Subject: Field rover for a volcano site, one machine a year

Hello,

We fit out field stations for research institutes. Our customer works on an ash slope that people should not enter, and needs a four-wheeled rover with two seven-axis arms. The one on top aims a stereo camera. The other, in front, picks things up. Operators sit kilometres away.

The rover travels in a box body. With its arms folded it may be 1.5 m wide and 2.25 m high, and weigh 350 kg. It should drive at 3 km/h, make short climbs of 20° in loose ash and turn on the spot. It must pass over stones 120 mm high, and keep all four wheels down with one of them on an 80 mm stone.

The front arm must work pointing straight down on level ground, 600 mm ahead of the wheels. It grips things up to 75 mm wide, carries 5 kg even when stretched out level, and does not drop them when power fails.

The rover runs on 48 V and works for 4 hours at an average of 900 W. Two people look after it without a crane, so no battery or wheel may weigh more than 20 kg. A button at the rear and a radio signal must each stop all motion while the computers stay on. Expect blown ash, rain and strong sun.

Both wrists end in ISO 9409-1-50-4-M6. We supply the laser scanner, 103 mm across and 72 mm high with one 1/4-20 thread in its base; it must see over everything fixed. We also supply two satellite antennas, 115 mm across with 5/8-11 sockets.

The builder is a small machine and sheet-metal shop. It can't have steel moulds or press dies made for one machine, and two fitters do all the assembly.

Regards

# The design

**What the slope and the load ask for**

At the 350 kg limit, with a rolling resistance of 0.15 in ash, a 20° climb takes 350 × 9.81 × (0.34 + 0.14) = 1.65 kN. Four hours at 900 W is 3,600 Wh. I expect the rover to weigh about 307 kg, so each wheel carries 753 N at rest.

Five kilograms in the fingers of a level arm hang about 1.05 m from the shoulder: 52 N m. The arm, force sensor and gripper add an estimated 75 N m.

**Where the arms stand**

Two arms on the roof would be the simplest layout, but the front one would not reach the ground. A roof shoulder is 1,510 mm up. With the gripper pointing down, the wrist axis is 274 mm up, so the arm would have to span 1,236 mm with links of 400 + 390.

The front arm therefore grows forward from the front wall, with its shoulder 750 mm up and 112 mm ahead of the tyres. The wrist is then 476 mm lower, which leaves √(790² − 476²) = 630 mm forward, or 742 mm ahead of the wheels. The camera arm has the roof to itself.

**Turning without digging in**

Skid steering needs no pivots. With friction of 0.7, though, the 350 kg limit asks about 100 N m of every wheel in a turn on the spot, and the tyres plough the ash. I steer all four wheels by ±50° instead; turning on the spot takes 47°, where all four axles point at the rover's middle.

The wheel's gearmotor sits inboard of the hub, so the kingpin stands inboard of the tyre. Leaning it by 8° brings its axis to 125 mm from the tyre's middle on the ground. That is still a long lever. A wheel locked by its 5 N m brake through 40 to 1 pulls with 200 / 0.28 = 714 N and turns the kingpin with 89 N m. The steering brake holds 1.5 × 100 = 150 N m.

**Wheels and suspension**

The tyres are 22 x 10-10, 560 mm high. A 400 mm tyre would lower the chassis by 80 mm and fail the 120 mm stone. Each wheel has a 48 V gearmotor of 75 N m rated and 150 N m peak torque; the climb asks 116 N m. At 35 rpm the rover does 1.03 m/s. The hub runs in its own taper roller bearings, so blows bypass the gear.

A rigid chassis would lift a wheel on the 80 mm stone. Each corner has two wishbones and a coil-over damper, with about 24 mm of travel each way at the wheel. The stone's twist takes 80 / 4 = 20 mm of it.

The weight acts 241 mm outboard of the upper pivot, with the lower joint 209 mm below that pivot, so the lower wishbone is pulled outward with 753 × 241 / 209 = 868 N. A 10 mm tie plate under the tub joins left and right, and most of this pull closes on itself.

**A sheet tub with a profile frame on top**

The batteries are the heaviest single items, so they lie low, in a folded tub of 3 mm 5052 sheet. One 100 Ah pack would weigh about 36 kg. Two packs of 50 Ah weigh an estimated 18.1 kg each and leave downward on flat trays. Packs of 40 Ah would hold 2 × 48 × 40 × 0.8 = 3,072 Wh when aged, 15 per cent too little. The case of 360 x 220 x 165 has 13.1 litres, so 50 Ah asks 2,400 / 13.1 = 184 Wh a litre, which lithium-ion packs reach.

Above the tub, slot profile carries floor, walls and roof. It is sawn, counterbored, drilled and tapped, and slot nuts take up the tolerance of large sheets. Knuckles, heads and wishbones are milled from 7075. For one rover a year, the sheet parts are laser cut and, where needed, bent, the rim halves are spun, and the few plastic covers are printed.

**Arm joints**

A2 to A7 are bought hollow-shaft actuators with brake, torque sensor and driver. A1 is different: off the wall it carries a tilting moment of about 165 N m. I build it round a crossed roller bearing 70 x 100, which sees 2 × 165 / 0.085 = 3.9 kN and about 0.2 kN of weight, against a rating of 27.7 kN. Its motor gives 1.25 × 160 × 0.65 = 130 N m, because on a wall A1 also lifts the arm sideways. A2 is rated 130 N m with a 176 N m peak.

Links 1 to 5 are hollow and curved, which rules out milling them in one piece. Ten A356 sand castings from three patterns do it, machined only at their seats. Cloth sleeves keep ash off the joints.

**A grip that stays shut**

One 40 W motor turns a shaft with two worms of opposite hand, and each worm drives a finger. The pads open to 85 mm. At the peak, 2.2 N m × 30 × 0.38, shared by two fingers on 57 mm links, gives 220 N a pad. A spur drive would hold by its brake alone. The worm's lead angle is 5.7°, so friction should hold the load.

**Cables and stopping**

Power and bus run through the hollow joints. The head camera's cable comes from a spring reel on the roof; the hand camera's hangs in a free loop over the last five axes. Steering and drive leads loop from clips on the tub.

Stop button and radio stop open a safety relay, which drops two contactors in series and the enable lines. The brakes close; the computers are fed ahead of the contactors and stay on.

**Building and service**

The noses are welded into the tub. Bulkheads, tie plates, posts, batteries and lid follow, then rails and wheel corners. The floor is fitted with its electronics before walls, hood and cover close it. Arms, roof fittings and wheels come last.

A lowered battery stands about 180 mm high on its tray and slides out under the tie plate, which is 210 mm up. The rear door and hatches open the body. The arm controllers come out behind the front wall, which passes over the front arm.

**Check against the brief**

- Width: met, 1,358 mm over the tyres. Height: met, 2,015 mm at the scanner.
- Mass: met by estimate, 307 kg; to be weighed.
- Speed: met, 3.7 km/h.
- 20° climb: for short climbs only, and not yet shown. The 116 of 150 N m hold if all wheels pull alike, but the slope loads the lower axle more; its wheels' share has to be worked out from the centre of mass. At 307 kg the rated torque lasts to about 12°. Grip, and balance with the arms out, are to be tested.
- Turn on the spot: met in angle, 47° of 50°. The steering torque in deep ash is to be tested.
- 120 mm stone: met only on round tyres, 136 mm under the hangers with the springs fully in, which leaves 16 mm for the tyres to flatten and sink into ash; 152 mm under the ball joints. How far they do so under load has to be worked out.
- 80 mm stone under one wheel: not yet met, and to be tested. With the load even on all wheels, 4 mm of travel is left; a slope or the stretched front arm can use that up and lift a wheel. The dampers need more rebound stroke, worked out for a 20° climb with the arms folded and for level ground with the front one stretched; the lower ball joints must tilt as far, and the wheels' leads need slack to match.
- Ground work 600 mm ahead: met, 742 mm. Grip width: met, 85 mm.
- 5 kg at full stretch: open, and to be tested. By estimate it takes about 127 N m of the 130 that A1 and A2 are rated for, so almost nothing is left, and the gripper's brake and larger palm will take some of that. The moment must be summed again with them; above 130 N m, the arm must get lighter or both joints stronger. The arm's supply is held under 10 A, so heavy moves are slowed.
- Hold without power: not yet met, and to be tested, also under vibration, since no brake backs up the friction. The gripper's motor needs a spring-applied one; its torque, its release by the driver and the larger palm that takes it have to be worked out.
- 48 V, 900 W for 4 h: met in mild weather with new packs, 2 × 48 × 50 = 4,800 Wh for 3,600. Aged ones are assumed to keep 4,800 × 0.8 = 3,840 Wh. The 6 per cent then left is too thin for a guess and won't cover cold; what age and cold take has to be worked out.
- 20 kg lift: met for a wheel, about 9 kg. Battery and tray weigh an estimated 18.1 + 0.9 = 19 kg; the pack is to be weighed, and can hardly grow further for cold.
- Stop by button and radio: provided by the circuit; to be tested.
- Operators kilometres away: a 5 GHz radio with a rod antenna on the roof; its range and the radio stop's are to be tested.
- Ash, rain and sun: to be tested. Units in the tub are IP65; the body relies on gaskets, grommets, sealant and the filters of its two fans. How warm its electronics get in full sun is still to be calculated.
- Wrists: met. Bolt circle, threads, pilot and rim follow ISO 9409-1-50-4-M6. The flange is 80 mm across to reach the actuator's screws, and a tool that centres on its rim would not go over that. Its front 5 mm are therefore turned down to 63, with notches for the screws' heads; the arm grows no longer by it. Scanner and antenna mounts: met, by a 1/4-20 screw and two 5/8-11 studs. The scanner sees over all fixed parts, but a raised camera arm shades it.
- Small shop, two fitters: no part needs a steel mould or press die made for this rover. The weight of the fitted floor frame, which two must lift onto the chassis, has to be added up.

**Before it may carry a stone or cross one**

The changes to gripper and suspension are not yet in the model that follows. Both hold up its release, and so do the open sums for the packs with age and in the cold, the stretched arm, the climb, the tyres, the body's heat in the sun and the floor frame's weight.

design.py (build123d, millimetres) builds the pieces and their assembly, and ends with product, the parts list, where each made piece names the folder of its shop programs. Its other words: bodies: what moves as one, the first standing still; joins: how the copies of a body hold; joints: a tree, each at 0 in the pose drawn; stops: copies that meet at the end of a range; loops: pins that close a linkage; couples: gears, screws, belts and cables; followers: pushed along until they touch; rolls: how it runs on the floor; springs: their two ends; cables: drawn only; order: each copy with the way it comes from, and how far; show: about six seconds of the product at work; along: threaded on before the wire is fixed; slings: cloth or cord fast to two bodies; yearly: how many are made in a year; spec: the ratings, loads, sizes and flows of such a product; drives: what moves each axis; tools: tool points with their payload; tolerances: datums, sizes and fits that matter, by piece. Part 1 of 7:

FILE: design.py
"""Four-wheeled field rover with a camera arm on the roof and a gripper arm at the front.

The front is -x, the left side is -y, and the origin lies on the ground midway between the wheels."""

import math
from dataclasses import dataclass, replace
from functools import cache, partial

from build123d import *


# ---------------------------------------------------------------- fasteners and fits
PITCH = {2: 0.4, 2.5: 0.45, 3: 0.5, 4: 0.7, 5: 0.8, 6: 1, 8: 1.25, 10: 1.5, 12: 1.75}
CLEAR = {2: 2.4, 2.5: 2.9, 3: 3.4, 4: 4.5, 5: 5.5, 6: 6.6, 8: 9, 10: 11, 12: 13.5}
CAP_HEAD = {2: 3.8, 2.5: 4.5, 3: 5.5, 4: 7, 5: 8.5, 6: 10, 8: 13, 10: 16, 12: 18}
CAP_KEY = {2: 1.5, 2.5: 2, 3: 2.5, 4: 3, 5: 4, 6: 5, 8: 6, 10: 8, 12: 10}
BUTTON_HEAD = {3: 5.7, 4: 7.6, 5: 9.5, 6: 10.5, 8: 14}
LOW_KEY = {3: 2, 4: 2.5, 5: 3, 6: 4, 8: 5}
SUNK_HEAD = 2.24  # head of a countersunk screw, in thread diameters
NUTS = {4: (7, 3.2, 5), 5: (8, 4.7, 6.2), 6: (10, 5.2, 7), 8: (13, 6.8, 9.2), 10: (16, 8.4, 11.4)}  # across flats, height of the hexagon, height
SLIP = 0.04  # a pilot is this much under its bore
BOND = 0.06  # play of a glued seat
CLOSE = 0.02  # a keyed or flatted shaft is this much under its bore
CONE_FIT, CUP_FIT = 0.01, 0.03  # a bearing's shaft is this much over its size (k5), its seat in aluminium this much under (P7)
SEAL_FIT, BUSH_FIT = 0.2, 0.05  # rubber-cased seals and wrapped bushes are sold this much over their H7 seats
RUN, FAST = 0.03, -0.02  # reamed over and under a pin's size
WASHERS = {6: (6.4, 12, 1.6), 8: (8.4, 16, 1.6), 10: (10.5, 20, 2)}  # ISO 7089
LEAD_IN = 0.5

# ---------------------------------------------------------------- arm joints
# A joint's z runs toward its output; z = 0 is the face that seats on the carrying link.
SHIM = 0.3  # both seats of the crossed roller bearing are this much narrower than it; a laminated shim fills each gap
HUB_PILOT_D, BOSS_PIN = 20, 4
BALL_ID, BALL_SPLIT, BALL_OD, BALL_W, BALL_LAND_D = 20, 23.8, 32, 7, 29  # 6804 bearings of the rotor shaft, and the bore behind an outer ring
JOINT_SEAL_D, JOINT_SEAL_W, SEAL_LAND_D, SEAL_LAND_T = 27, 3, 23, 1
WAVE_SPRING, WAVE_BITE = (26.4, 31.6, 0.8, 2), 0.3  # bore, outside, thickness of both turns, working height
SHAFT_BORE, SHAFT_END_D, SHAFT_SHOULDER_D = 14, 19, 23
SHAFT_FLAT = 9  # from the axis; it drives the wave generator
BRAKE_KEY, KEY_SUNK = (3, 10), 1.8  # DIN 6885: width and length, depth of its seat
TUBE_D, TUBE_WALL, TUBE_SEAT = 12, 0.5, 6
TUBE_LEAD = (0.3, 1.2)  # depth and length of the taper that leads the tube into its seal
TUBE_BEARING, TUBE_SEAL = (12, 15, 18, 4), (12, 16, 3)  # 6701: bore, between the rings, outside, width
PLATE_T, BRAKE_L, BRAKE_HUB_D, LEAD_NOTCH = 5, 13, 25, 4
STACK_PCD, STACK_SCREW, STANDOFF_H = 62, 3, 12  # the board's three standoffs
ENCODER_D, ENCODER_H, ENCODER_PCD, ENCODER_PIN, ENCODER_RING_D, ENCODER_RING_T, READING_GAP = 50, 6, 42, 2, 32, 3, 0.6
BOARD_D, BOARD_BORE, BOARD_T = 70, 14, 1.6
RING_BACK = ENCODER_H - BOARD_T - READING_GAP  # the motor's encoder ring and the rotor shaft end this far behind the brake
PLUG_R, PLUG_H, MOTOR_PLUG_R = 22, 7, 30  # where the cables meet the board
FET_X = -21.5  # the row of the bridge's transistors on the board
SPOKES, WINDOW_W, WINDOW_ARC, WEB_T = 6, 5, 36, 1
RADIAL_SCREW, RADIAL_N = 5, 6
CLOCKING = 6  # one screw of a joint's flange stands so many degrees out of step, so that it goes in one way only


@dataclass(frozen=True)
class Joint:
    flange_d: float  # housing flange and its screws
    mount_pcd: float
    mount_screw: int
    mount_n: int
    body_d: float  # pilot in the link
    ring_id: float  # crossed roller bearing
    ring_od: float
    ring_w: float
    ring_floor: float
    neck_d: float  # shoulder for its inner ring, and how far the outer ring is gripped
    ring_land: float
    clamp_t: float  # outer clamp ring
    disc_t: float  # inner clamp ring and its screws
    disc_pcd: float
    disc_screw: int
    disc_screw_l: int
    disc_n: int
    gear_size: int  # strain wave set
    gear_d: float
    gear_w: float
    gear_pcd: float
    gear_screw: int
    cup_l: float
    boss_t: float
    boss_pcd: float
    boss_screw: int
    boss_n: int  # places in the flexspline's boss; two of them take dowels
    sensor_d: float  # torque sensor
    hub_back: float  # its face that carries the flexspline
    spoke_r: float
    recess_d: float
    out_z: float
    out_screw: int
    out_n: int
    out_pin: int
    stator_d: float  # frameless motor
    stack_l: float
    winding_l: float
    gap_d: float
    rotor_bore: float
    plate_pcd: float
    brake_d: float

    @property
    def ring_top(self): return self.ring_floor + self.ring_w
    @property
    def seat_top(self): return self.ring_top - SHIM
    @property
    def clamp_top(self): return self.ring_top + self.clamp_t
    @property
    def sensor_back(self): return self.ring_floor + SHIM
    @property
    def well_r(self): return self.spoke_r + WINDOW_W / 2 + 0.5
    @property
    def cup_d(self): return 2.54 * self.gear_size
    @property
    def gear_back(self): return self.hub_back - self.cup_l
    @property
    def motor_seat(self): return self.gear_back - SPLINE_RING_T
    @property
    def gear_front(self): return self.gear_back + self.gear_w
    @property
    def seal_floor(self): return self.gear_back - 1 - JOINT_SEAL_W
    @property
    def wall_back(self): return self.seal_floor - SEAL_LAND_T - WAVE_SPRING[3] - BALL_W
    @property
    def stack_front(self): return self.wall_back - 1 - self.winding_l
    @property
    def stack_back(self): return self.stack_front - self.stack_l
    @property
    def motor_back(self): return self.stack_back - self.winding_l - 3
    @property
    def rear_ball(self): return self.stack_back - 3
    @property
    def plate_back(self): return self.motor_back - PLATE_T
    @property
    def brake_back(self): return self.plate_back - BRAKE_L
    @property
    def board_front(self): return self.brake_back - STANDOFF_H
    @property
    def board_back(self): return self.board_front - BOARD_T
    @property
    def lead_way(self): return self.stator_d / 2 - 4.5
    @property
    def out_pcd(self): return self.sensor_d - 4 - self.out_screw
    @property
    def tube_end(self): return self.board_front + 2
    @property
    def tube_l(self): return TUBE_SEAT - self.tube_end


@dataclass(frozen=True)
class Actuator:
    """A hollow-shaft actuator as it is sold: motor, strain wave gear, output bearing, torque sensor, brake, encoders and driver in one case."""
    name: str
    flange_d: float  # flange and its screws
    clamp_top: float
    mount_pcd: float
    mount_screw: int
    mount_n: int
    body_d: float  # pilot in the link
    gear_l: float
    motor_d: float
    board_back: float  # the rear face, which has the sockets
    sensor_d: float  # output
    recess_d: float
    out_z: float
    out_screw: int
    out_n: int
    out_pin: int

    @property
    def ring_top(self): return self.clamp_top - 3
    @property
    def out_pcd(self): return self.sensor_d - 4 - self.out_screw


# A1 is built from parts, round a wider bearing than actuators of its size have. It carries the whole front arm off the wall, 165 N m with its payload:
# 4.1 kN on a bearing of 27.7, and 1.4 kN on each inner clamp screw, which is preloaded to 5.5 with 4 N m.
BASE = Joint(flange_d=120, mount_pcd=109, mount_screw=4, mount_n=12, body_d=89,
             ring_id=70, ring_od=100, ring_w=13, ring_floor=7, neck_d=77, ring_land=5, clamp_t=4, disc_t=5, disc_pcd=62, disc_screw=4, disc_screw_l=14, disc_n=16,
             gear_size=25, gear_d=85, gear_w=10, gear_pcd=75, gear_screw=4, cup_l=32, boss_t=4, boss_pcd=32, boss_screw=5, boss_n=10,
             sensor_d=88, hub_back=-2, spoke_r=24, recess_d=54, out_z=37, out_screw=5, out_n=6, out_pin=5,
             stator_d=70, stack_l=18, winding_l=5, gap_d=51, rotor_bore=40, plate_pcd=78, brake_d=68)
# The other axes have catalogue actuators. A2 to A5 share one flange, and their output is that of A1, so that the links are alike in pairs.
ELBOW = Actuator("Elbow", flange_d=108, clamp_top=14, mount_pcd=97, mount_screw=4, mount_n=8, body_d=89, gear_l=42, motor_d=76, board_back=-88,
                 sensor_d=BASE.sensor_d, recess_d=BASE.recess_d, out_z=27, out_screw=BASE.out_screw, out_n=BASE.out_n, out_pin=BASE.out_pin)
SHOULDER = replace(ELBOW, name="Shoulder", board_back=-100)
ROLL = replace(ELBOW, name="Forearm")
WRIST = Actuator("Wrist", flange_d=92, clamp_top=13, mount_pcd=84, mount_screw=3, mount_n=6, body_d=75, gear_l=28, motor_d=62, board_back=-61,
                 sensor_d=76, recess_d=60, out_z=23, out_screw=4, out_n=4, out_pin=3)
ACTUATOR_BORE, ACTUATOR_WELL, ACTUATOR_SOCKET, RADIAL_DEEP = 14, 36, (12, 6), 11
GEAR_SEAT_T, GEAR_N = 4, 8  # eight screws hold the circular spline with 245 N m
SPLINE_RING_T, MOTOR_PILOT, TIE_ANGLES = 9, 3, (30, 150, 210, 330)  # the motor goes in from behind, and four long screws draw it against the spline ring

# ---------------------------------------------------------------- arm links, under the sleeves
SHOULDER_H, UPPER_ARM, FOREARM, HAND = 310, 400, 390, 78
FOOT = 128  # from a roll joint's output face to the next pitch axis
BASE_H = SHOULDER_H - FOOT - BASE.out_z
ROLL_SEAT = UPPER_ARM - FOOT - ELBOW.out_z
WRIST_FOOT = FOOT - (UPPER_ARM - FOREARM)
BASE_FLANGE_D, BASE_FLANGE_T, BASE_PCD, BASE_SCREW, BASE_N, BASE_PIN = 154, 10, 135, 6, 6, 5  # the screws' heads pass the collar under A1
BASE_D, BASE_WALL = 106, 3
HEAT_PAD, HEAT_PAD_BITE = (7, 34, 5), 0.4  # a soft pad lies on the bridge of A1's board, and a block leads its heat into the arm plate
HEAT_BLOCK_H = BASE_H + BASE.board_back - HEAT_PAD[2] + HEAT_PAD_BITE
HEAT_BLOCK_BACK, HEAT_BLOCK_FLOOR, HEAT_SCREW_X, HEAT_SCREW_Y = -45, 10, -37, 9
FOOT_D, SKIRT, SHELL_WALL, RIM_T = 104, 12, 3.5, 13
RADIAL_SEAT = FOOT_D / 2 - 0.4
PITCH_SEAT, HEAD_BACK, HUB_TOP = 18, -76, 84  # along the pitch axis
PITCH_FACE = PITCH_SEAT + ELBOW.out_z
HUB_FLOOR_T, HUB_BORE, FOOT_BORE = 7, 56, 68
CAP_D, CAP_BORE, CAP_PCD, CAP_SCREW, CAP_SEAT, CAP_WALL, CAP_SCALLOP = 106, 90, 98, 3, 4, 2, 6.5
RELIEF_D, RELIEF_IN, RELIEF_DEEP = 12, 10, 9  # the cables' way through a link's rear rim and its cap: diameter, middle inside the outer edge, depth
SHOULDER_CAP_H, HUB_CAP_H, CAP_BEVELS = 32, 12, (6, 13)  # bevels of the flat and of the deep caps
CHEEK_FACE, CHEEK_W, CHEEK_T, CHEEK_EDGE, CHEEK_LOW = -47, 80, 8, -20, -38  # link 6
WRIST_SEAT = CHEEK_FACE - WRIST.out_z
WRIST_BACK = -134
FLANGE_T, FLANGE_D, FLANGE_STEP = 10, 80, 5  # the step is the tool's rim, within the flange's thickness
HAND_SEAT = HAND - FLANGE_T - WRIST.out_z
HAND_RING_T, HAND_COVER_LOW, HAND_COVER_X, HAND_COVER_Z = 11, -40, 37, 8
TOOL_PCD, TOOL_SCREW, TOOL_PILOT, TOOL_PIN, TOOL_RIM = 50, 6, 31.5, 6, 63  # ISO 9409-1-50-4-M6
# Necks of the cast links: z, y from, y to, half width
HEAD_NECK = [(-FOOT - SKIRT, -52, 52, 52), (-130, -52, 52, 52), (-120, -52, 52, 52), (-108, -53, 49, 51), (-94, -56, 39, 48), (-80, -61, 26, 44),
             (-64, -65, 15, 41), (-46, -67, 10, 40), (-26, -67, 8, 40)]
HUB_NECK = [(28, 39, 80, 40), (44, 38, 80, 40), (60, 35, 79, 40), (76, 24, 76, 40), (92, 2, 70, 42), (108, -24, 63, 45), (124, -42, 56, 48),
            (140, -49, 52, 50), (158, -50, 50, 50), (176, -50, 50, 50), (194, -50, 50, 50), (212, -51, 51, 51), (228, -53, 53, 53), (ROLL_SEAT, -54, 54, 54)]
HUB_WAIST_D = 100
# Neck of link 5: y, z, lean of the section, half depth, half width
WRIST_NECK = [(-12, -99, 90, 14, 30), (-32, -98, 85, 15, 33), (-54, -94, 72, 17, 34), (-76, -83, 52, 20, 34), (-94, -65, 30, 23, 33), (-103, -45, 12, 25, 32), (-105, -24, 0, 26, 31)]
WRIST_DOME = -80

# The shoulder's 1.25 N m through 160 to 1 at 65 per cent give 130 N m; its gear bears 140 on average.
ARM_AXES = [  # range, speed, rated and peak torque, ratio
    (170, 110, 130, 176, 160), (120, 110, 130, 176, 160), (170, 128, 67, 100, 160), (120, 128, 67, 100, 160),
    (170, 204, 48, 100, 100), (120, 184, 26, 38, 160), (170, 184, 26, 38, 160)]
TOP_POSE = (22, -33, 0, -114, -8, 114, 0)
FRONT_POSE = (81, 57, 28, -92, -46, -114, -73)

# ---------------------------------------------------------------- sleeves
CLOTH = 1
BAND_W = 8
FOOT_CUFF, TUBE_CUFF, HAND_CUFF, CREASE = 62, 68, 53, 70  # outer radii
FOOT_BAND_Z, TUBE_BAND_Z, TOOL_BAND_Z = -140, 190, 33  # on the links' feet, on links 2 and 4, on the tools
LAP_R = TUBE_CUFF + CLOTH - 0.2
# Rows: distance from the pitch axis along the arm, radius in the plane of the bend, reach on the motor's side, reach on the other, depth of the folds
SHOULDER_SLEEVE = ((-330, 62, 62, 62, 0), (-240, 62, 62, 62, 0), (-218, 75, 76, 76, 5), (-190, 75, 76, 76, 7), (-165, 71, 72, 72, 5), (-145, 62, 62, 62, 0), (-128, 62, 62, 62, 0), (-105, 73, 80, 77, 5),
                   (-80, 74, 100, 92, 6), (-45, 75, 117, 110, 6), (0, 77, 121, 116, 6), (45, 79, 114, 118, 7), (78, 79, 92, 104, 6), (104, LAP_R, LAP_R, LAP_R, 0), (170, LAP_R, LAP_R, LAP_R, 0))
FRONT_SHOULDER_SLEEVE = (SHOULDER_SLEEVE[0], (-222, 62, 62, 62, 0), (-192, 73, 74, 74, 5), *SHOULDER_SLEEVE[4:])
ELBOW_SLEEVE = ((-250, 62, 62, 62, 0), (-130, 62, 62, 62, 0), (-105, 70, 84, 77, 4), (-80, 71, 106, 94, 5), (-45, 72, 121, 117, 5), (0, 74, 122, 122, 5), (45, 73, 114, 121, 5), (78, 72, 92, 106, 4),
                (104, LAP_R, LAP_R, LAP_R, 0), (170, LAP_R, LAP_R, LAP_R, 0))
TIGHT_ELBOW_SLEEVE = ((-250, 62, 62, 62, 0), (-130, 62, 62, 62, 0), (-105, 64, 70, 68, 3), (-80, 66, 84, 82, 3), (-45, 70, 106, 110, 3), (0, 72, 109, 118, 3), (45, 71, 102, 117, 3), (78, 70, 80, 104, 3),
                      (104, LAP_R, LAP_R, LAP_R, 0), (170, LAP_R, LAP_R, LAP_R, 0))
WRIST_SLEEVE = ((-250, 62, 62, 62, 0), (-123, 62, 62, 62, 0), (-111, 68, 106, 68, 1), (-96, 72, 140, 72, 3), (-65, 77, 182, 76, 4), (-25, 81, 192, 80, 4), (10, 81, 192, 80, 4), (40, 76, 184, 77, 4),
                (62, 68, 140, 70, 4), (84, 60, 82, 62, 3), (106, HAND_CUFF, HAND_CUFF, HAND_CUFF, 0), (170, HAND_CUFF, HAND_CUFF, HAND_CUFF, 0))
GRIPPER_SLEEVE = ((-250, 62, 62, 62, 0), (-128, 62, 62, 62, 0), (-111, 66, 96, 72, 1), (-96, 68, 120, 80, 2), (-65, 70, 148, 80, 4), (-35, 77, 162, 78, 4), (0, 82, 166, 78, 4), (28, 77, 166, 75, 4),
                  (42, 74, 162, 71, 3), (58, 65, 128, 62, 3), (71, 66, 111, 63, 3), (85, 58, 78, 56, 2), (97, 60, 68, 59, 1), (108, HAND_CUFF, HAND_CUFF, HAND_CUFF, 0), (170, HAND_CUFF, HAND_CUFF, HAND_CUFF, 0))
TUBE_SLEEVE = ((105, TUBE_CUFF, 0), (128, TUBE_CUFF, 0), (146, 75, 6), (170, 75, 7), (188, 72, 0), (200, 72, 0), (218, 75, 7), (240, 74, 6), (256, 69, 2))  # distance, radius, depth of the folds
FOLD_PITCH, STATION_STEP, SLEEVE_LINES = 52, 11, 16
PEAKS, PEAK_REACH = ((-6, 112), (40, 140)), (70, 40)  # along the sleeve, and in degrees round it
CREASE_STEPS = (6, 8)  # stations between the sharp creases that cross each other on the front wrist
STRAP_T, STRAP_EYE = 1.5, 5  # straps lie over the foam bands; an eye holds the hand camera's cable so far off the cloth

# ---------------------------------------------------------------- wheels
WHEELBASE, TYRE_Y, TYRE_D = 810, 545, 560
AXLE_Z = TYRE_D / 2
BEAD_D, BEAD_FIT, LIP_D, WELL_D, RIM_WALL = 254, 1.5, 290, 232, 3  # 10 inch bead seat; the tyre's beads are this much under it
OUTER_DISH, INNER_DISH = 129, 101
HUB_FACE = 528
STUD_PCD, STUD, STUD_L, WHEEL_PILOT = 110, 10, 35, 60
RIM_BOLT_PCD, RIM_BOLT, RIM_BOLT_STEP = 196, 6, 18  # two to a spoke, close to the well, where the air pushes the halves apart
RIM_WINDOW_PCD, RIM_WINDOW = 164, (76, 32)
VALVE_D, VALVE_Z = 8, 32
TREAD_PITCHES, KNOB_ARC, KNOB_H = 16, 7, 13

# ---------------------------------------------------------------- steering and suspension
KINGPIN_Y, KINGPIN_LEAN, STEER = 381, 8, 50  # leaves 16 between tyre and steering unit
KNUCKLE_W, MOTOR_SEAT, KNUCKLE_END = 100, 59, 130  # from the kingpin outward
LOCK_PIN, LOCK_R, LOCK_WAY, LOCK_DEEP = (12, 40), 43, 12.5, 15  # a pin in the knuckle ends the steering's range in a notch of the head
HUB_SHOULDER = (92, 102)
HUB_FLANGE_D, HUB_FLANGE_T, HUB_KEY = 136, 12, (25, 8, 3.3)  # shaft, key width, depth of the keyway
HUB_BEARING, KINGPIN_BEARING = (40, 68, 19, 14.5), (30, 55, 17, 13)  # 32008 and 32006: bore, outside, width, width of the cup
HUB_SEAL, KINGPIN_SEAL = (50, 72, 8), (40, 62, 7)
HUB_NUT, KINGPIN_NUT = (40, 58, 9), (30, 45, 7)  # KM8 and KM6
NUT_PITCH = 1.5
HUB_CUP_D, KINGPIN_CUP_D = (round(size[1] - CUP_FIT, 2) for size in (HUB_BEARING, KINGPIN_BEARING))
KINGPIN_PLUG, PLUG_FIT = (25, 5), 0.8
DRIVE_PILOT, DRIVE_PCD, DRIVE_SCREW, DRIVE_FLANGE_T, DRIVE_L = 80, 115, 8, 10, 150
UPPER_EAR, LOWER_EAR = (60, 78, 38), (-84, -66, 16)  # along the kingpin from and to, half width
KINGPIN_FLANGE_D, KINGPIN_FLANGE_T, KINGPIN_PCD, KINGPIN_SCREW, KINGPIN_PILOT, KINGPIN_KEY = 72, 8, 56, 6, 32, (18, 6, 2.8)
HEAD_D, HEAD_LOW, HEAD_SHOULDER, HEAD_TOP = 94, 88, (113, 121), 150
STEER_PCD, STEER_SCREW, STEER_FLANGE_T, STEER_L = 83, 5, 8, 155
PLUG_SWING = 30  # the steering motor's plug looks inward, and so far toward the rover's middle
HEAD_LUG, BALL_DOWN = (-61, 120), 100
BALL_JOINT = (12, 26, 22, 15, 9)  # GEG12: bore, outside, ball, widths of the inner and the outer ring
BALL_SEAT_D = round(BALL_JOINT[1] - CUP_FIT, 2)
BALL_CIRCLIP, BALL_GROOVE, LEG_T = (1.2, 1.75), (27, 1.3), 15  # SB 26: thickness and width; its groove's diameter and width; the lower wishbone between its eyes
SPACER_NECK, SPACER_FOOT = (16, 3), (30, 1.5)  # diameter and height of a ball joint spacer's two ends
UPPER_BONE, DAMPER_ARM, BONE_T, FORK_GAP = 106, 64, 26, 56
POST_W, POST_D, POST_WALL, POST_LOW, POST_TOP = 80, 50, 6, 290, 605
POST_SCREWS_Z, POST_SCREW_X, DAMPER_Z = (310, 365, 415, 455), 20, 585
LEG_X, HANGER_L, HANGER_SCREW_Y = 75, 60, 16  # the lower wishbone's two legs swing in hangers under a tie plate
HANGER_PIN, HANGER_PINS = 6, [(-24, -20), (24, 20)]  # two dowels set each hanger in line with its partner
TIE_T, TIE_FRONT, TIE_BAY_Y = 10, -16, 144  # the tie plate leaves a bay for the battery's tray
PIVOT_D, BUSH_D, BUSH_L, END_PLAY = 12, 14, 12, 0.5
DAMPER_TRAVEL, COIL_D, COIL_WIRE = 14, 48, 7

# ---------------------------------------------------------------- chassis
TUB_Y, TUB_LOW, TUB_TOP, TUB_T, SHEET = 170, 220, 478, 3, 2
TUB_FLOOR_X, NOSE_X, NOSE_LOW, NOSE_HIGH, LID_X = 540, 630, 310, 410, 560
BULKHEAD_T, BULKHEAD_SCREW, LID_SCREW_Y = 12, 6, 60
GROMMET_D, WAY_X, WAY_Z = 40, 60, 440
# Places and diameters of the cables in their split grommets
RISER = {"drives": (8.7, 270, 14), "front battery": (9.7, 150, 12), "rear battery": (9.7, 30, 12), "bus": (13.2, 90, 5), "enable": (13.7, 205, 4), "lamp": (13.7, 335, 4)}  # radius, angle, diameter
SIDE_WAY_STEP, DRIVE_CABLE_D, STEER_CABLE_D, CAMERA_CABLE_D = 6.5, 9, 7, 5
REAR_WAY_PCD, REAR_CABLES_D = 22, (5, 5, 6, 4, 4, 6, 5, 5)
ARM_CABLES = ((4.5, "orange", 2.2), (3.5, "violet", -2.2))  # power and bus: diameter, colour, place beside a joint's axis
VENT_FILTER = (96, 72, 8)
TRAY, TRAY_SCREW_Y, TRAY_PITCH, TRAY_ROOM = (380, 280), 128, 150, 3  # each battery comes out downward on its tray
LID_WINDOW_X, LID_WINDOW_Y, HATCH_SCREW = (425, 548), 100, (535, 115)  # the wheel controllers come out upward
CLINCH_HOLE = 8.7  # for an M6 self-clinching nut
CLIP_X, CLIP_Z, CLIP_D, CLIP_WALL, CLIP_REACH, CLIP_FOOT_T = 325, 455, 18, 2.4, 17, 1.6  # holds a corner's motor cables
LEAD_CLIP_WALL, LEAD_CLIP_REACH, LEAD_CLIP_SCREW = 1.7, 8, 3  # takes a camera cable's pull off its plug
JUNCTION_WAY_D, JUNCTION_WAY_UP, TERMINALS_H = 50, 20, 10
JUNCTION_LID, JUNCTION_SOCKETS, JUNCTION_GLAND = 10, ((38, 56), (-28, 44)), (-34, 16, 34)  # the lid's height; place and length of each socket; the gland's place, diameter and length
STUB_AT, STUB_FOOT, STUB_ROD, STUB_LEAN, EARTH_AT = (-18, 392), (22, 48), (9, 145), 34, (-30, 290)
CELL, SLOT, SLOT_LIP, SLOT_DEEP = 40, 8, 4.5, 12.2  # slot 8 profile
CORE_SEAT = (17, SLOT_DEEP + 1)  # counterbore through the lips, down to the solid core
RAIL_Y, RAIL_LOW, RAIL_X = TUB_Y - CELL / 2, TUB_TOP + SHEET, (-600, 670)
RAIL_TOP, BUMPER_L = RAIL_LOW + 2 * CELL, 520

# ---------------------------------------------------------------- body
DECK_Z, FLOOR_T, FLOOR_FRONT, WING_X = 620, 3, -600, -715
WING_LIP, WING_LIP_END = 16, -365  # the outer edge of each wing is folded down
BODY_Y, HEM_Z, KNEE_Z, EAVE, CROWN_Y, CROWN_Z = 498, DECK_Z + CELL, 880, (437, 1143), 170, 1183
ROOF_Z = CROWN_Z + SHEET
CROSS_X, STAND_X = (-450, 40, 620), (-470, 60, 600)
FRONT_X, REAR_X, WALL_T = CROSS_X[0] - CELL / 2, CROSS_X[2] + CELL / 2, 4
SPINE_Y, SPINE_X = 80, (-598, 800)
SIDE_NUTS_X, ANGLE_LEG, ANGLE_T = range(-380, 551, 310), 30, 5
COVER_FRONT, SKIRT_X, SKIRT_Z = -600, -356, 625
REAR_EDGE = [(705, HEM_Z), (765, 890), (810, 1105), (810, ROOF_Z + 10)]
SEAM = [(COVER_FRONT, 693), (-270, 780), (65, 903), (655, 1074), REAR_EDGE[2]]
HEM_W, STUDS_X, STUD_Z = 26, range(-395, 566, 120), HEM_Z + 15
TONGUE_Z, DOOR_Y, DOOR_TOP, PANEL_Y, PANEL_W, HATCH_Y, HATCH_W, HATCH_TOP, COVER_LAP = 562, 155, 1076, 252, 150, 410, 124, 885, 18
DOOR_SCREW, DOOR_SCREW_Y, DOOR_ROWS, EYE_Y = 6, 124, (596, 815, 1034), 330
GASKET_T, GASKET_SET = 2, 1.45  # foam under the rear covers, as cut and as squeezed
SADDLE_SEAM_W = 14
FAN_Y, FAN_Z, FAN_SIZE, FAN_HOLES, FAN_T = 300, 900, 120, 105, 25
REAR_WAY_Z, FRONT_WAY = 1112, (135, 700)

# ---------------------------------------------------------------- roof
TOP_ARM_X, FRONT_ARM_Z = 45, 750
ARM_PLATE, ARM_PLATE_HOLES, ARM_WAY = (160, 200, 15), 60, 50
WHITE_BOX, WHITE_BOX_Y, WHITE_BOX_H, WHITE_BOX_SCREWS, WHITE_BOX_HOLE = (-45, 295), 108, 90, (150, 265), 136
BOX_VENTS_X, BOX_VENT_Z, BOX_VENT_D = (205, 250), 55, 5  # in its right side
BOX_PILLAR = 22
REEL_X, REEL, REEL_PCD, REEL_NOSE, REEL_NOTCH = 205, (130, 50), 80, (-45, 55, 38), 10  # a spring reel in the white box takes the head camera's cable back
FAIRLEAD_Y, FAIRLEAD, CABLE_STOP = 80, (16, 30, 8), (24, 16)  # the cable's eye in the box: bore, boss, length; the buffer that stops on it
MAST_X, MAST_CELL, MAST_FOOT, SCANNER_TOP = 470, 30, (80, 200, 8), 2015
SCANNER_D, SCANNER_BANDS, SCANNER_PLATE_T, MAST_CAP_H, MAST_CAP_PCD = 103, (17, 55, 72), 6, 45, 88
MAST_TIES_Z = (1330, 1470)
MAST_TOP = SCANNER_TOP - SCANNER_BANDS[2] - SCANNER_PLATE_T - MAST_CAP_H
CONES_X, CONE_FOOT, CONE_H, CONE_CAP = (-141, 638), (108, 66), 56, (50, 40)
ROOF_RAILS = {"Front roof rail": (-575, -130, 420, 290), "Rear roof rail": (715, -100, 340, 306)}  # x, y from, y to, y of the satellite antenna
RAIL_SPACER = 3
ROOF_RAIL_TOP = ROOF_Z + RAIL_SPACER + CELL
STEM_H, DISC_D, UNC_5_8 = 58, 115, (15.875, 2.309)
ANTENNA_X, ANTENNA_D, ANTENNA_Z, ANTENNA_TOP, ANTENNA_BASE = 823, 42, 1144, 1715, (44, 60, 75)
BRACKET_T, BRACKET_BEND, BRACKET_LEG, BRACKET_NUTS, STOP_AT, STOP_HOLE_Y = 6, 9, 90, (-45, 15), (760, -44), 27
RADIO_Y, RADIO = 175, (110, 160, 30)

# ---------------------------------------------------------------- tools
CAMERA_POST_D, CAMERA_POST_H, CAMERA, CAMERA_SCREW_X, VISOR = 35, 52, (104, 110, 46), 11, (-62, 90, 20)  # visor: from, to, depth of its sides
CAMERA_PLUG_Y, CAMERA_CLIP_Y, CAMERA_CLIP_Z = 35, -28, 31  # on the head camera's back
FORCE_SENSOR_H, COUPLING_T, GRIPPER_D, GRIPPER_BASE_T = 30, 17, 75, 6
GRIPPER_SCREWS, PALM_FEET = (12, 29), (26, 15.4)
# The palm is wider than its base, so that it shuts the worm wheels in
PALM_X, PALM_Y, PALM_TOP, PALM_WAIST, PALM_SHOULDER = 51, 19.5, 78, 15, 48  # above the shoulder it is only as thick as its waist
PALM_POCKET, PALM_DEEP, WHEEL_ROOM = 11.3, 13.2, (17, 10)  # depths for motor and spur gears; radius and depth for a worm wheel
PALM_SCREWS, PALM_SCREW_SEAT, PALM_DOWEL = [(46, 24), (5, 57)], 10, (45.5, 30.5)
CRANK_PIVOT, INNER_PIVOT, FINGER_LINK, CRANK_ELBOW = (31, 59), (12, 65), 57, (31.5, -4)
OPEN_ANGLE, CLOSING, GRIP_ANGLE = 49, 46.1, 34  # of the finger's links; how far they can close, and are closed
CURL, STOP_R, STOP_WAY, SPRING_ARMS = 25, 8.5, 4, (9, 24)  # how far a knuckle opens; from the knuckle to its stop pin, and to the spring's pins on crank and coupler
FINGER_SPRING, FINGER_COILS, FINGER_SPRING_FREE = (0.8, 6), 16, 18  # wire and outside; it pulls with 8 N when the knuckle is shut
PAD_FACE, PAD, PAD_T, FINGER_TOP = 42.5, (22, 37), 2, 149
WORM_Z, WORM_D, WORM_FROM, WORM_TO, WORM_END, WHEEL_TEETH, WHEEL_W, WHEEL_HUB_D, WORM_MODULE = 39, 10, 24, 40, 44.5, 30, 10, 20, 1
MOTOR_Z, MOTOR_D, MOTOR_FACE, MOTOR_L = 19, 22, 8, 48
MOTOR_LEAD_X, MOTOR_LEAD_D = -30, 4  # the lead leaves the palm right under the motor's tail, far from all gears
SPUR_MODULE, PINION_TEETH, SPUR_TEETH, SPUR_X, SPUR_W, BACKLASH = 0.8, 20, 30, 10, 5, 0.15
CRANK_T, COUPLER_T, INNER_T, SIDE_PLAY = 5, 4, 4, 0.1
CRANK_SHAFT_D, CRANK_FLATS, FLATS_PLAY, CROSS_PIN_Z = 10, 7, 0.04, 7


# ================================================================ sketches and holes that many pieces share
UP = (Align.CENTER, Align.CENTER, Align.MIN)
DOWN = (Align.CENTER, Align.CENTER, Align.MAX)
X, Y, Z = (1, 0, 0), (0, 1, 0), (0, 0, 1)
NX, NY, NZ = (-1, 0, 0), (0, -1, 0), (0, 0, -1)
MIDDLE = [(0, 0)]


def face(origin, normal):
    """A plane to drill into or to screw onto. Its own x is the piece's x, or y on a face that looks along x."""
    return Plane(origin, x_dir=Y if abs(normal[0]) > 0.9 else X, z_dir=normal)


def level(z, way=1):
    return face((0, 0, z), (0, 0, way))


def polar(r, degrees):
    return r * math.cos(math.radians(degrees)), r * math.sin(math.radians(degrees))


def ring(pcd, count, start=0):
    return [polar(pcd / 2, start + 360 * k / count) for k in range(count)]


def grid(xs, ys):
    return [(x, y) for x in xs for y in ys]


def both(v):
    return -v, v


def outline(corners, plane=Plane.XY):
    """A face through corners (u, v); a third number rounds that corner, or chamfers it if negative."""
    points, edges, ends = [Vector(*c[:2]) for c in corners], [], []
    for k, (corner, p) in enumerate(zip(corners, points)):
        size = corner[2] if len(corner) > 2 else 0
        a, b = (points[k - 1] - p).normalized(), (points[(k + 1) % len(points)] - p).normalized()
        half = math.radians(a.get_angle(b)) / 2
        back = size / math.tan(half) if size > 0 else -size
        ends.append((p + a * back, p + b * back))
        if size > 0:
            edges.append(Edge.make_three_point_arc(ends[-1][0], p + (a + b).normalized() * size * (1 / math.sin(half) - 1), ends[-1][1]))
        elif size:
            edges.append(Edge.make_line(*ends[-1]))
    edges += [Edge.make_line(p[1], q[0]) for p, q in zip(ends, ends[1:] + ends[:1]) if (q[0] - p[1]).length > 1e-6]
    flat = Face(Wire(edges))
    return plane * (flat if flat.normal_at().Z > 0 else -flat)


def turn(section, plane=Plane.XY, mode=Mode.ADD):
    """Revolves a half section (radius, height) about the plane's normal."""
    revolve(outline(section, Plane(plane.origin, x_dir=plane.x_dir, z_dir=-plane.y_dir)), Axis(plane.origin, plane.z_dir), mode=mode)


def sleeve_section(inner, outer, low, high):
    return [(inner / 2, low), (outer / 2, low), (outer / 2, high), (inner / 2, high)]


def holes(plane, points, *steps, sink=0):
    """Holes into a face: each step is a diameter and the depth that it reaches; sink is a countersink's diameter."""
    section, top = [(0, 0)], 0
    if sink:
        top = (sink - steps[0][0]) / 2
        section.append((sink / 2, 0))
    for d, depth in steps:
        section += [(d / 2, -top), (d / 2, -depth)]
        top = depth
    tool = Solid.revolve(Face(Wire.make_polygon([(r, 0, z) for r, z in [*section, (0, -top)]])), 360, Axis.Z)
    add([plane.location * Pos(*p) * tool for p in points], mode=Mode.SUBTRACT)


def tapped(size, depth):
    """A blind thread and the tap drill's hole under it."""
    return (size, depth), (round(size - PITCH[size], 1), depth + 3 * PITCH[size])


def reamed(d, depth):
    """A blind dowel hole and its pilot hole."""
    return (d, depth), (round(d - 0.2, 1), depth + 1)


def block(xs, ys, zs, radius=0, mode=Mode.ADD):
    """A box between these limits, with its upright edges rounded."""
    extrude(outline([(xs[0], ys[0], radius), (xs[1], ys[0], radius), (xs[1], ys[1], radius), (xs[0], ys[1], radius)], level(zs[0])), zs[1] - zs[0], dir=Z, mode=mode)


def flat_at(y, low, high, mode=Mode.SUBTRACT):
    """The flat of a shaft, or with ADD that of a bore, so far from the z axis."""
    block(both(y / 2 + 0.8), (y, 1.2 * y + 0.4), (low, high), mode=mode)


def pin_way(r, start, end, pin, width):
    """A curved slot whose ends stop a pin at these angles."""
    play = math.degrees((width - pin) / 2 / r)
    SlotArc(Edge.make_circle(r, start_angle=start + play, end_angle=end - play), width)


def hexagon(flats):
    return [polar(flats / math.sqrt(3), 60 * k) for k in range(6)]


# ================================================================ standard parts
def shank(d, length):
    return [(0, -length), (d / 2, -length)]


def make_cap_screw(d, length):
    with BuildPart() as screw:
        turn([*shank(d, length), (d / 2, 0), (CAP_HEAD[d] / 2, 0), (CAP_HEAD[d] / 2, d), (0, d)])
        extrude(outline(hexagon(CAP_KEY[d]), level(d)), -0.55 * d, mode=Mode.SUBTRACT)
    return screw.part


def make_sunk_screw(d, length):
    with BuildPart() as screw:
        turn([*shank(d, length), (d / 2, (1 - SUNK_HEAD) * d / 2), (SUNK_HEAD * d / 2, 0), (0, 0)])
        extrude(outline(hexagon(LOW_KEY[d])), -0.4 * d, mode=Mode.SUBTRACT)
    return screw.part


def make_button_screw(d, length):
    r, h = BUTTON_HEAD[d] / 2, 0.55 * d
    with BuildPart() as screw:
        turn([*shank(d, length), (d / 2, 0), (r, 0), (r, 0.3 * h), (0.55 * r, h), (0, h)])
        extrude(outline(hexagon(LOW_KEY[d]), level(h)), -0.35 * d, mode=Mode.SUBTRACT)
    return screw.part


def make_lock_nut(d):
    flats, body, high = NUTS[d]
    with BuildPart() as nut:
        extrude(outline(hexagon(flats)), body)
        turn(sleeve_section(0, 0.9 * flats, body, high))
        Hole(d / 2)
    return nut.part


def make_ring(inner, outer, width):
    """Spacers, bearing rings, plain bushes and tubes."""
    with BuildPart() as part:
        turn(sleeve_section(inner, outer, 0, width))
    return part.part


def make_pin(d, length):
    with BuildPart() as pin:
        turn([(0, 0), (d / 2, 0, -0.08 * d), (d / 2, length, -0.08 * d), (0, length)])
    return pin.part


def make_key():
    """DIN 6885 A; it lies along x, with its underside on z = 0."""
    width, length = BRAKE_KEY
    with BuildPart() as key:
        with BuildSketch():
            SlotOverall(length, width)
        extrude(amount=width)
        chamfer(key.faces().sort_by(Axis.Z)[0].edges() + key.faces().sort_by(Axis.Z)[-1].edges(), 0.2)
    return key.part


def make_standoff():
    """Its stud points to -z, and is undercut at the shoulder."""
    flats, stud, r, undercut = 5.5, 6, STACK_SCREW / 2, 1.5 * PITCH[STACK_SCREW]
    with BuildPart() as standoff:
        extrude(outline([(v, u) for u, v in hexagon(flats)]), STANDOFF_H)
        holes(level(STANDOFF_H), MIDDLE, (STACK_SCREW, stud))
        turn([(0, -stud), (r, -stud), (r, -undercut), (r - 0.3, -undercut), (r - 0.3, 0), (0, 0)])
    return standoff.part


def make_ball_ring(outer):
    """A ring of a 6804. The balls are drawn as a ridge on the outer one."""
    split, seat = BALL_SPLIT / 2 + RUN * outer, (BALL_OD if outer else BALL_ID) / 2
    with BuildPart() as race:
        turn([(seat, 0), (seat, BALL_W), (split, BALL_W), (split, BALL_W / 2 + 0.6), (split - 0.6, BALL_W / 2), (split, BALL_W / 2 - 0.6), (split, 0)])
    return race.part


def make_wave_spring():
    """A little over its working height, so that its crests press on land and bearing. Its two nested turns are drawn as one."""
    inner, outer, thick, high = WAVE_SPRING
    wave = (high + WAVE_BITE - thick) / 2
    edges = [Edge.make_spline([(*polar(d / 2, a), wave + polar(wave, 3 * a)[0]) for a in range(0, 360, 20)], periodic=True) for d in (inner, outer)]
    with BuildPart() as spring:
        extrude(Face.make_surface_from_curves(*edges), thick, dir=Z)
    return spring.part


def make_shaft_seal(d, outer, width):
    r, t, case = d / 2, width / 4, (outer + SEAL_FIT) / 2
    with BuildPart() as seal:
        turn([(r + t / 2, 0), (case, 0), (case, width), (case - t, width), (case - t, t), (r + 1.5 * t, t), (r + t, 3 * t), (r, 3 * t), (r, 2 * t)])
    return seal.part


# ================================================================ arm joints
def make_gear_housing(j):
    """One bore centres the circular spline, the spline ring and the motor."""
    room, land = (j.gear_pcd + CAP_HEAD[j.gear_screw] + 1) / 2, j.ring_od / 2 - j.ring_land
    seat, end = j.gear_front + GEAR_SEAT_T, j.motor_seat - MOTOR_PILOT
    shoulder = [(land, j.ring_floor), (land, j.ring_floor - 1), (room, j.ring_floor - 1)] if land > room else [(room, j.ring_floor)]
    with BuildPart() as housing:
        turn([(j.ring_od / 2, j.seat_top, -LEAD_IN), (j.ring_od / 2, j.ring_floor), *shoulder, (room, seat), (j.cup_d / 2 + 1, seat), (j.cup_d / 2 + 1, j.gear_front),
              (j.gear_d / 2, j.gear_front), (j.gear_d / 2, end, -LEAD_IN), ((j.body_d - SLIP) / 2, end, -LEAD_IN), ((j.body_d - SLIP) / 2, 0),
              (j.flange_d / 2, 0, -LEAD_IN), (j.flange_d / 2, j.seat_top, -LEAD_IN)])
        holes(level(j.seat_top), mount_points(j), (CLEAR[j.mount_screw], j.seat_top))
        holes(level(seat), gear_points(j), (CLEAR[j.gear_screw], GEAR_SEAT_T))
    return housing.part


def gear_points(j):
    return ring(j.gear_pcd, GEAR_N)


def tie_points(j):
    return [polar(j.plate_pcd / 2, a) for a in TIE_ANGLES]


def make_spline_ring(j):
    """Takes the circular spline's screws from the front and the motor's from behind; the wave generator passes through it."""
    r, bore = j.gear_d / 2 - 0.1, j.cup_d / 2 + 1
    with BuildPart() as nut:
        turn([(bore, j.motor_seat, -LEAD_IN), (r, j.motor_seat), (r, j.gear_back, -LEAD_IN), (bore, j.gear_back)])
        holes(level(j.gear_back), gear_points(j), (j.gear_screw, SPLINE_RING_T))
        holes(level(j.gear_back), tie_points(j), (STACK_SCREW, SPLINE_RING_T))
    return nut.part


def mount_points(j):
    return [polar(j.mount_pcd / 2, 360 * (k + 0.5) / j.mount_n + CLOCKING * (k == 0)) for k in range(j.mount_n)]


def make_outer_clamp_ring(j):
    with BuildPart() as clamp:
        turn(sleeve_section(j.ring_od - 2 * j.ring_land, j.flange_d, j.ring_top, j.clamp_top))
        holes(level(j.clamp_top), mount_points(j), (CLEAR[j.mount_screw], j.clamp_t), sink=SUNK_HEAD * j.mount_screw)
    return clamp.part


def make_shim(j, outer):
    """Peeled to the measured gap less 0.02, so that its clamp ring seats all round and still nips the bearing. The layers aren't drawn."""
    size, points, screw = ((j.ring_od + 0.6, j.flange_d - 1), mount_points(j), j.mount_screw) if outer else ((2 * j.well_r, j.ring_id - 0.6), disc_points(j), j.disc_screw)
    with BuildPart() as shim:
        turn(sleeve_section(*size, 0, SHIM))
        holes(level(SHIM), points, (CLEAR[screw], SHIM))
    return shim.part


def boss_points(j, pins=False):
    """The screws of the flexspline's boss, or its two dowels."""
    return [p for k, p in enumerate(ring(j.boss_pcd, j.boss_n)) if (k % (j.boss_n // 2) == 0) == pins]


def disc_points(j):
    return ring(j.disc_pcd, j.disc_n, 180 / j.disc_n)


def make_inner_clamp_ring(j):
    """Its shim keeps it clear of the sensor's spokes."""
    back = j.ring_floor - j.disc_t
    with BuildPart() as disc:
        turn(sleeve_section(2 * j.well_r - 3, j.neck_d, back, j.ring_floor))
        holes(level(back, -1), disc_points(j), (CLEAR[j.disc_screw], j.disc_t))
    return disc.part


def radial_faces(r, z):
    """Six faces round a link's foot, for the screws that go into the torque sensor's rim."""
    return [Plane((*polar(r, a), z), x_dir=Z, z_dir=(*polar(1, a), 0)) for a in range(0, 360, 360 // RADIAL_N)]


def out_points(j):
    return ring(j.out_pcd, j.out_n, 180 / j.out_n)


def out_dowel(j):
    """Clocks the next link and shares the torque with its screws."""
    return [polar(j.out_pcd / 2, 15)]


def sensor_blank(j):
    under, rim = j.clamp_top + 1, (j.sensor_d - SLIP) / 2
    pilot, seat, bore = (HUB_PILOT_D - SLIP) / 2, (TUBE_D + BOND) / 2, TUBE_D / 2 - TUBE_WALL
    hub, nose = j.spoke_r - WINDOW_W / 2 - 0.5, j.hub_back - j.boss_t
    return [(seat, nose, -LEAD_IN), (pilot, nose, -LEAD_IN), (pilot, j.hub_back), (hub, j.hub_back), (hub, j.sensor_back), (j.ring_id / 2, j.sensor_back, -LEAD_IN),
            (j.ring_id / 2, j.ring_top), (j.neck_d / 2, j.ring_top), (j.neck_d / 2, under), (rim, under), (rim, j.out_z, -LEAD_IN), (j.recess_d / 2, j.out_z, -LEAD_IN), (j.well_r, j.ring_top),
            (bore, j.ring_top, -1), (bore, TUBE_SEAT), (seat, TUBE_SEAT)]


def window_ends(j):
    """Mouth and floor of the windows between the spokes. They are open to the rear."""
    return j.sensor_back, j.ring_top - WEB_T


def make_torque_sensor(j):
    """A spoked wheel. Its rim sits in the output bearing and carries the next link, so that the spokes feel only the torque that the flexspline puts into its hub.
    A thin web between the spokes keeps the grease in."""
    rim_t, hub_t, (mouth, floor) = j.out_z - j.ring_top, j.ring_top - j.hub_back, window_ends(j)
    with BuildPart() as sensor:
        turn(sensor_blank(j))
        with BuildSketch(level(mouth)):
            for k in range(SPOKES):
                SlotArc(Edge.make_circle(j.spoke_r, start_angle=360 * k / SPOKES - WINDOW_ARC / 2, end_angle=360 * k / SPOKES + WINDOW_ARC / 2), WINDOW_W)
        extrude(amount=floor - mouth, mode=Mode.SUBTRACT)
        holes(level(j.ring_top), boss_points(j), (j.boss_screw, hub_t))
        holes(level(j.ring_top), boss_points(j, True), (BOSS_PIN, hub_t))
        holes(level(j.sensor_back, -1), disc_points(j), *tapped(j.disc_screw, j.disc_screw_l - j.disc_t + 0.8))
        holes(level(j.out_z), out_points(j), (j.out_screw, rim_t))
        holes(level(j.out_z), out_dowel(j), (j.out_pin, rim_t))
        for side in radial_faces(j.sensor_d / 2, j.out_z - SKIRT / 2):
            holes(side, MIDDLE, (RADIAL_SCREW, (j.sensor_d - j.recess_d) / 2 + 1))
    return sensor.part


def make_motor_housing(j):
    """Its nose stands free in the spline ring. A land between seal and front bearing stops the seal and seats the wave spring."""
    r, bore, front, nose = (j.gear_d - SLIP) / 2, (j.stator_d + BOND) / 2, j.gear_back - 1, j.cup_d / 2 + 0.5
    waist = [(r, j.motor_back + 9.5), (bore + 2, j.motor_back + 9.5), (bore + 2, j.wall_back - 1), (r, j.wall_back - 1)]
    with BuildPart() as housing:
        turn([(JOINT_SEAL_D / 2, front, -0.3), (JOINT_SEAL_D / 2, j.seal_floor), (SEAL_LAND_D / 2, j.seal_floor), (SEAL_LAND_D / 2, j.seal_floor - SEAL_LAND_T),
              (BALL_OD / 2, j.seal_floor - SEAL_LAND_T), (BALL_OD / 2, j.wall_back, -LEAD_IN), (bore - 1.5, j.wall_back),
              (bore - 1.5, j.stack_front), (bore, j.stack_front), (bore, j.motor_back, -LEAD_IN), (r, j.motor_back), *waist, (r, j.motor_seat, -LEAD_IN), (nose, j.motor_seat), (nose, front, -LEAD_IN)])
        holes(level(j.motor_seat), tie_points(j), (CLEAR[STACK_SCREW], j.motor_seat - j.motor_back))
        holes(level(j.motor_back, -1), plate_points(j), *tapped(STACK_SCREW, 5.8))
    return housing.part


def plate_points(j):
    return ring(j.plate_pcd, 3, 60)


def brake_points(j):
    return ring(j.brake_d - 8, 3, 60)


def lead_notch(j, low, high):
    """Open to the rim, so that the motor's lead is laid in with its plug on."""
    block(both(LEAD_NOTCH / 2), (-j.flange_d / 2, -j.lead_way), (low, high), mode=Mode.SUBTRACT)
    holes(level(high), [(0, -j.lead_way)], (LEAD_NOTCH, high - low))

def make_bearing_plate(j):
    """The rear bearing stands on its floor, which sets the rotor's place."""
    pilot, floor = (j.stator_d + BOND - SLIP) / 2, j.rear_ball - BALL_W
    with BuildPart() as plate:
        turn([(BALL_LAND_D / 2, j.plate_back, -0.3), (j.gear_d / 2, j.plate_back), (j.gear_d / 2, j.motor_back), (pilot, j.motor_back), (pilot, j.motor_back + 2, -LEAD_IN), (BALL_OD / 2 + 1.8, j.motor_back + 2),
              (BALL_OD / 2 + 1.8, j.rear_ball), (BALL_OD / 2, j.rear_ball, -LEAD_IN), (BALL_OD / 2, floor), (BALL_LAND_D / 2, floor)])
        back, t = level(j.plate_back, -1), j.motor_back - j.plate_back
        holes(back, plate_points(j), (CLEAR[STACK_SCREW], t), sink=SUNK_HEAD * STACK_SCREW)
        holes(back, tie_points(j), (CLEAR[STACK_SCREW], t))
        holes(back, brake_points(j), (STACK_SCREW, t + 2))
        lead_notch(j, j.plate_back, j.motor_back + 2)
    return plate.part


def key_place(j):
    return Plane((0, BALL_ID / 2 - KEY_SUNK, j.plate_back - BRAKE_L / 2), x_dir=Z, z_dir=Y).location


def make_rotor_shaft(j):
    """Its front end holds the cable tube's seal, its rear end the tube's bearing."""
    end, tail, seat, journal = (SHAFT_END_D - CLOSE) / 2, (BALL_ID - SLIP) / 2, (j.rotor_bore - BOND) / 2, (BALL_ID + CONE_FIT) / 2
    collar, shoulder, tip = j.stack_front + 2, SHAFT_SHOULDER_D / 2, j.brake_back - RING_BACK
    seal, race, floor = TUBE_SEAL[1] / 2, (TUBE_BEARING[2] - CONE_FIT) / 2, tip + TUBE_BEARING[3]
    with BuildPart() as shaft:
        turn([(SHAFT_BORE / 2, j.gear_front - TUBE_SEAL[2]), (seal, j.gear_front - TUBE_SEAL[2]), (seal, j.gear_front, -0.3), (end, j.gear_front, -0.3), (end, j.gear_back + 0.3), (journal, j.gear_back + 0.3, -0.3),
              (journal, j.wall_back), (shoulder, j.wall_back), (shoulder, collar + 2), (seat + 1.5, collar + 2), (seat + 1.5, collar), (seat, collar), (seat, j.stack_back - 2, -LEAD_IN),
              (shoulder, j.stack_back - 2), (shoulder, j.rear_ball), (journal, j.rear_ball), (journal, j.rear_ball - BALL_W + 0.5), (tail, j.rear_ball - BALL_W), (tail, tip, -0.3), (race, tip, -0.3),
              (race, floor), (race - 1, floor), (race - 1, floor + 0.5), (SHAFT_BORE / 2, floor + 0.5)])
        flat_at(SHAFT_FLAT, j.gear_back + 0.3, j.gear_front)
        with BuildSketch(Plane(key_place(j))):
            SlotOverall(*BRAKE_KEY[::-1])
        extrude(amount=KEY_SUNK, mode=Mode.SUBTRACT)
    return shaft.part


def make_cable_tube(j):
    """Shields the cables from the rotor shaft, and brings the output's angle back to the encoder. Its polished taper opens the seal's lip."""
    r, (deep, long) = TUBE_D / 2, TUBE_LEAD
    with BuildPart() as tube:
        turn([(r - TUBE_WALL, 0), (r - deep, 0), (r, long), (r, j.tube_l), (r - TUBE_WALL, j.tube_l)])
    return tube.part


def make_drive_board():
    with BuildPart() as board:
        turn(sleeve_section(BOARD_BORE, BOARD_D, 0, BOARD_T))
        holes(level(BOARD_T), ring(STACK_PCD, 3), (3.2, BOARD_T))
    return board.part


def make_crossed_roller_ring(j, outer):
    """The row of rollers is drawn as a ridge on the inner ring, in the outer ring's groove."""
    split, mid, v = (j.ring_id + j.ring_od) / 4, j.ring_floor + j.ring_w / 2, j.ring_w / 4
    r, track = (j.ring_od / 2, split + 0.03) if outer else (j.ring_id / 2, split - 0.03)
    with BuildPart() as race:
        turn([(r, j.ring_floor, -0.5), (track, j.ring_floor), (track, mid - v), (track + v, mid), (track, mid + v), (track, j.ring_top), (r, j.ring_top, -0.5)])
    return race.part


def make_circular_spline(j):
    with BuildPart() as spline:
        turn([(j.cup_d / 2 + 0.1, j.gear_back), (j.gear_d / 2, j.gear_back, -0.6), (j.gear_d / 2, j.gear_front, -0.6), (j.cup_d / 2 + 0.1, j.gear_front)])
        holes(level(j.gear_front), gear_points(j), (CLEAR[j.gear_screw], j.gear_w))
    return spline.part


def make_flexspline(j):
    """One of its dowel holes is a short radial slot, so that both dowels go in and both take torque"""
    r, t, boss, top = j.cup_d / 2 - 0.2, 0.8, j.boss_pcd / 2 + 5, j.hub_back
    with BuildPart() as cup:
        turn([(HUB_PILOT_D / 2, top), (boss, top), (boss, top - 0.5), (r, top - 0.5, -1.2), (r, j.gear_back), (r - t, j.gear_back), (r - t, top - 0.5 - t, -0.7),
              (boss, top - 0.5 - t), (boss, top - j.boss_t), (HUB_PILOT_D / 2, top - j.boss_t)])
        holes(level(top), boss_points(j), (CLEAR[j.boss_screw], j.boss_t))
        fixed, sliding = boss_points(j, True)
        holes(level(top), [fixed], (BOSS_PIN + RUN, j.boss_t))
        with BuildSketch(level(top)):
            with Locations(sliding):
                SlotOverall(BOSS_PIN + 0.6, BOSS_PIN + RUN)
        extrude(amount=-j.boss_t, mode=Mode.SUBTRACT)
    return cup.part


def make_wave_generator(j):
    r, low, high = j.cup_d / 2 - 1.2, j.gear_back + 0.3, j.gear_front - 0.3
    with BuildPart() as plug:
        turn([(SHAFT_END_D / 2, low), (r, low), (r, high), (r - 7, high), (r - 7, low + 2.5), (SHAFT_END_D / 2 + 4, low + 2.5), (SHAFT_END_D / 2 + 4, high), (SHAFT_END_D / 2, high)])
        flat_at(SHAFT_FLAT + CLOSE, low, high, Mode.ADD)
    return plug.part


def make_stator(j):
    outer, inner = j.stator_d / 2 - 2, j.gap_d / 2 + 1.3
    with BuildPart() as stator:
        turn([(j.gap_d / 2, j.stack_back), (inner, j.stack_back), (inner, j.stack_back - j.winding_l, -1), (outer, j.stack_back - j.winding_l, -1), (outer, j.stack_back), (j.stator_d / 2, j.stack_back),
              (j.stator_d / 2, j.stack_front), (outer, j.stack_front), (outer, j.stack_front + j.winding_l, -1), (inner, j.stack_front + j.winding_l, -1), (inner, j.stack_front), (j.gap_d / 2, j.stack_front)])
    return stator.part


def make_magnet_rotor(j):
    with BuildPart() as rotor:
        turn(sleeve_section(j.rotor_bore, j.gap_d - 1.2, j.stack_back - 2, j.stack_front + 2))
    return rotor.part


READER_SCREWS, READER_PINS = ring(ENCODER_PCD, 3), [polar(ENCODER_PCD / 2, a) for a in (30, 150)]


def make_brake_body(j):
    """Its pilot stands in the bearing plate; its back takes the encoder's reader and the board's standoffs."""
    disc, bore, pilot, back = j.brake_d / 2 - 8, BRAKE_HUB_D / 2 + 0.5, (BALL_LAND_D - SLIP) / 2, level(j.brake_back, -1)
    with BuildPart() as brake:
        turn([(bore, j.brake_back), (j.brake_d / 2, j.brake_back), (j.brake_d / 2, j.plate_back), (pilot, j.plate_back), (pilot, j.plate_back + 1.5, -0.3), (bore, j.plate_back + 1.5), (bore, j.plate_back - 1.5),
              (disc + 1, j.plate_back - 1.5), (disc + 1, j.plate_back - 4.3), (bore, j.plate_back - 4.3)])
        for a in range(0, 360, 120):  # lugs for the standoffs
            with BuildSketch(level(j.brake_back)):
                with Locations(Rot(0, 0, a) * Pos((STACK_PCD + j.brake_d - 6) / 4)):
                    SlotCenterToCenter(abs(STACK_PCD - j.brake_d + 6) / 2 + 0.5, 7)
            extrude(amount=BRAKE_L)
        holes(back, brake_points(j), (CLEAR[STACK_SCREW], BRAKE_L), sink=SUNK_HEAD * STACK_SCREW)
        holes(back, ring(STACK_PCD, 3), *tapped(STACK_SCREW, 7))
        holes(back, READER_SCREWS, *tapped(STACK_SCREW, 5))
        holes(back, flipped(READER_PINS), (ENCODER_PIN + CLOSE, 3))
        lead_notch(j, j.brake_back, j.plate_back)
    return brake.part


def make_brake_disc(j):
    """The keyed hub lies between the rear bearing and the encoder ring. The disc slides on the hub's splines and finds its own gap; it is drawn in one with it."""
    hub, disc, nose, end = BRAKE_HUB_D / 2, j.brake_d / 2 - 8, j.rear_ball - BALL_W, j.brake_back - RING_BACK + ENCODER_RING_T
    with BuildPart() as rotor:
        turn([(BALL_ID / 2, nose), (BALL_SPLIT / 2 - 0.1, nose), (hub, nose - 0.7), (hub, j.plate_back - 1.7), (disc, j.plate_back - 1.7), (disc, j.plate_back - 4.1), (hub, j.plate_back - 4.1),
              (hub, end), (BALL_ID / 2, end)])
        block(both((BRAKE_KEY[0] + CLOSE) / 2), (0, BALL_ID / 2 + 1.3), (end, nose), mode=Mode.SUBTRACT)
    return rotor.part
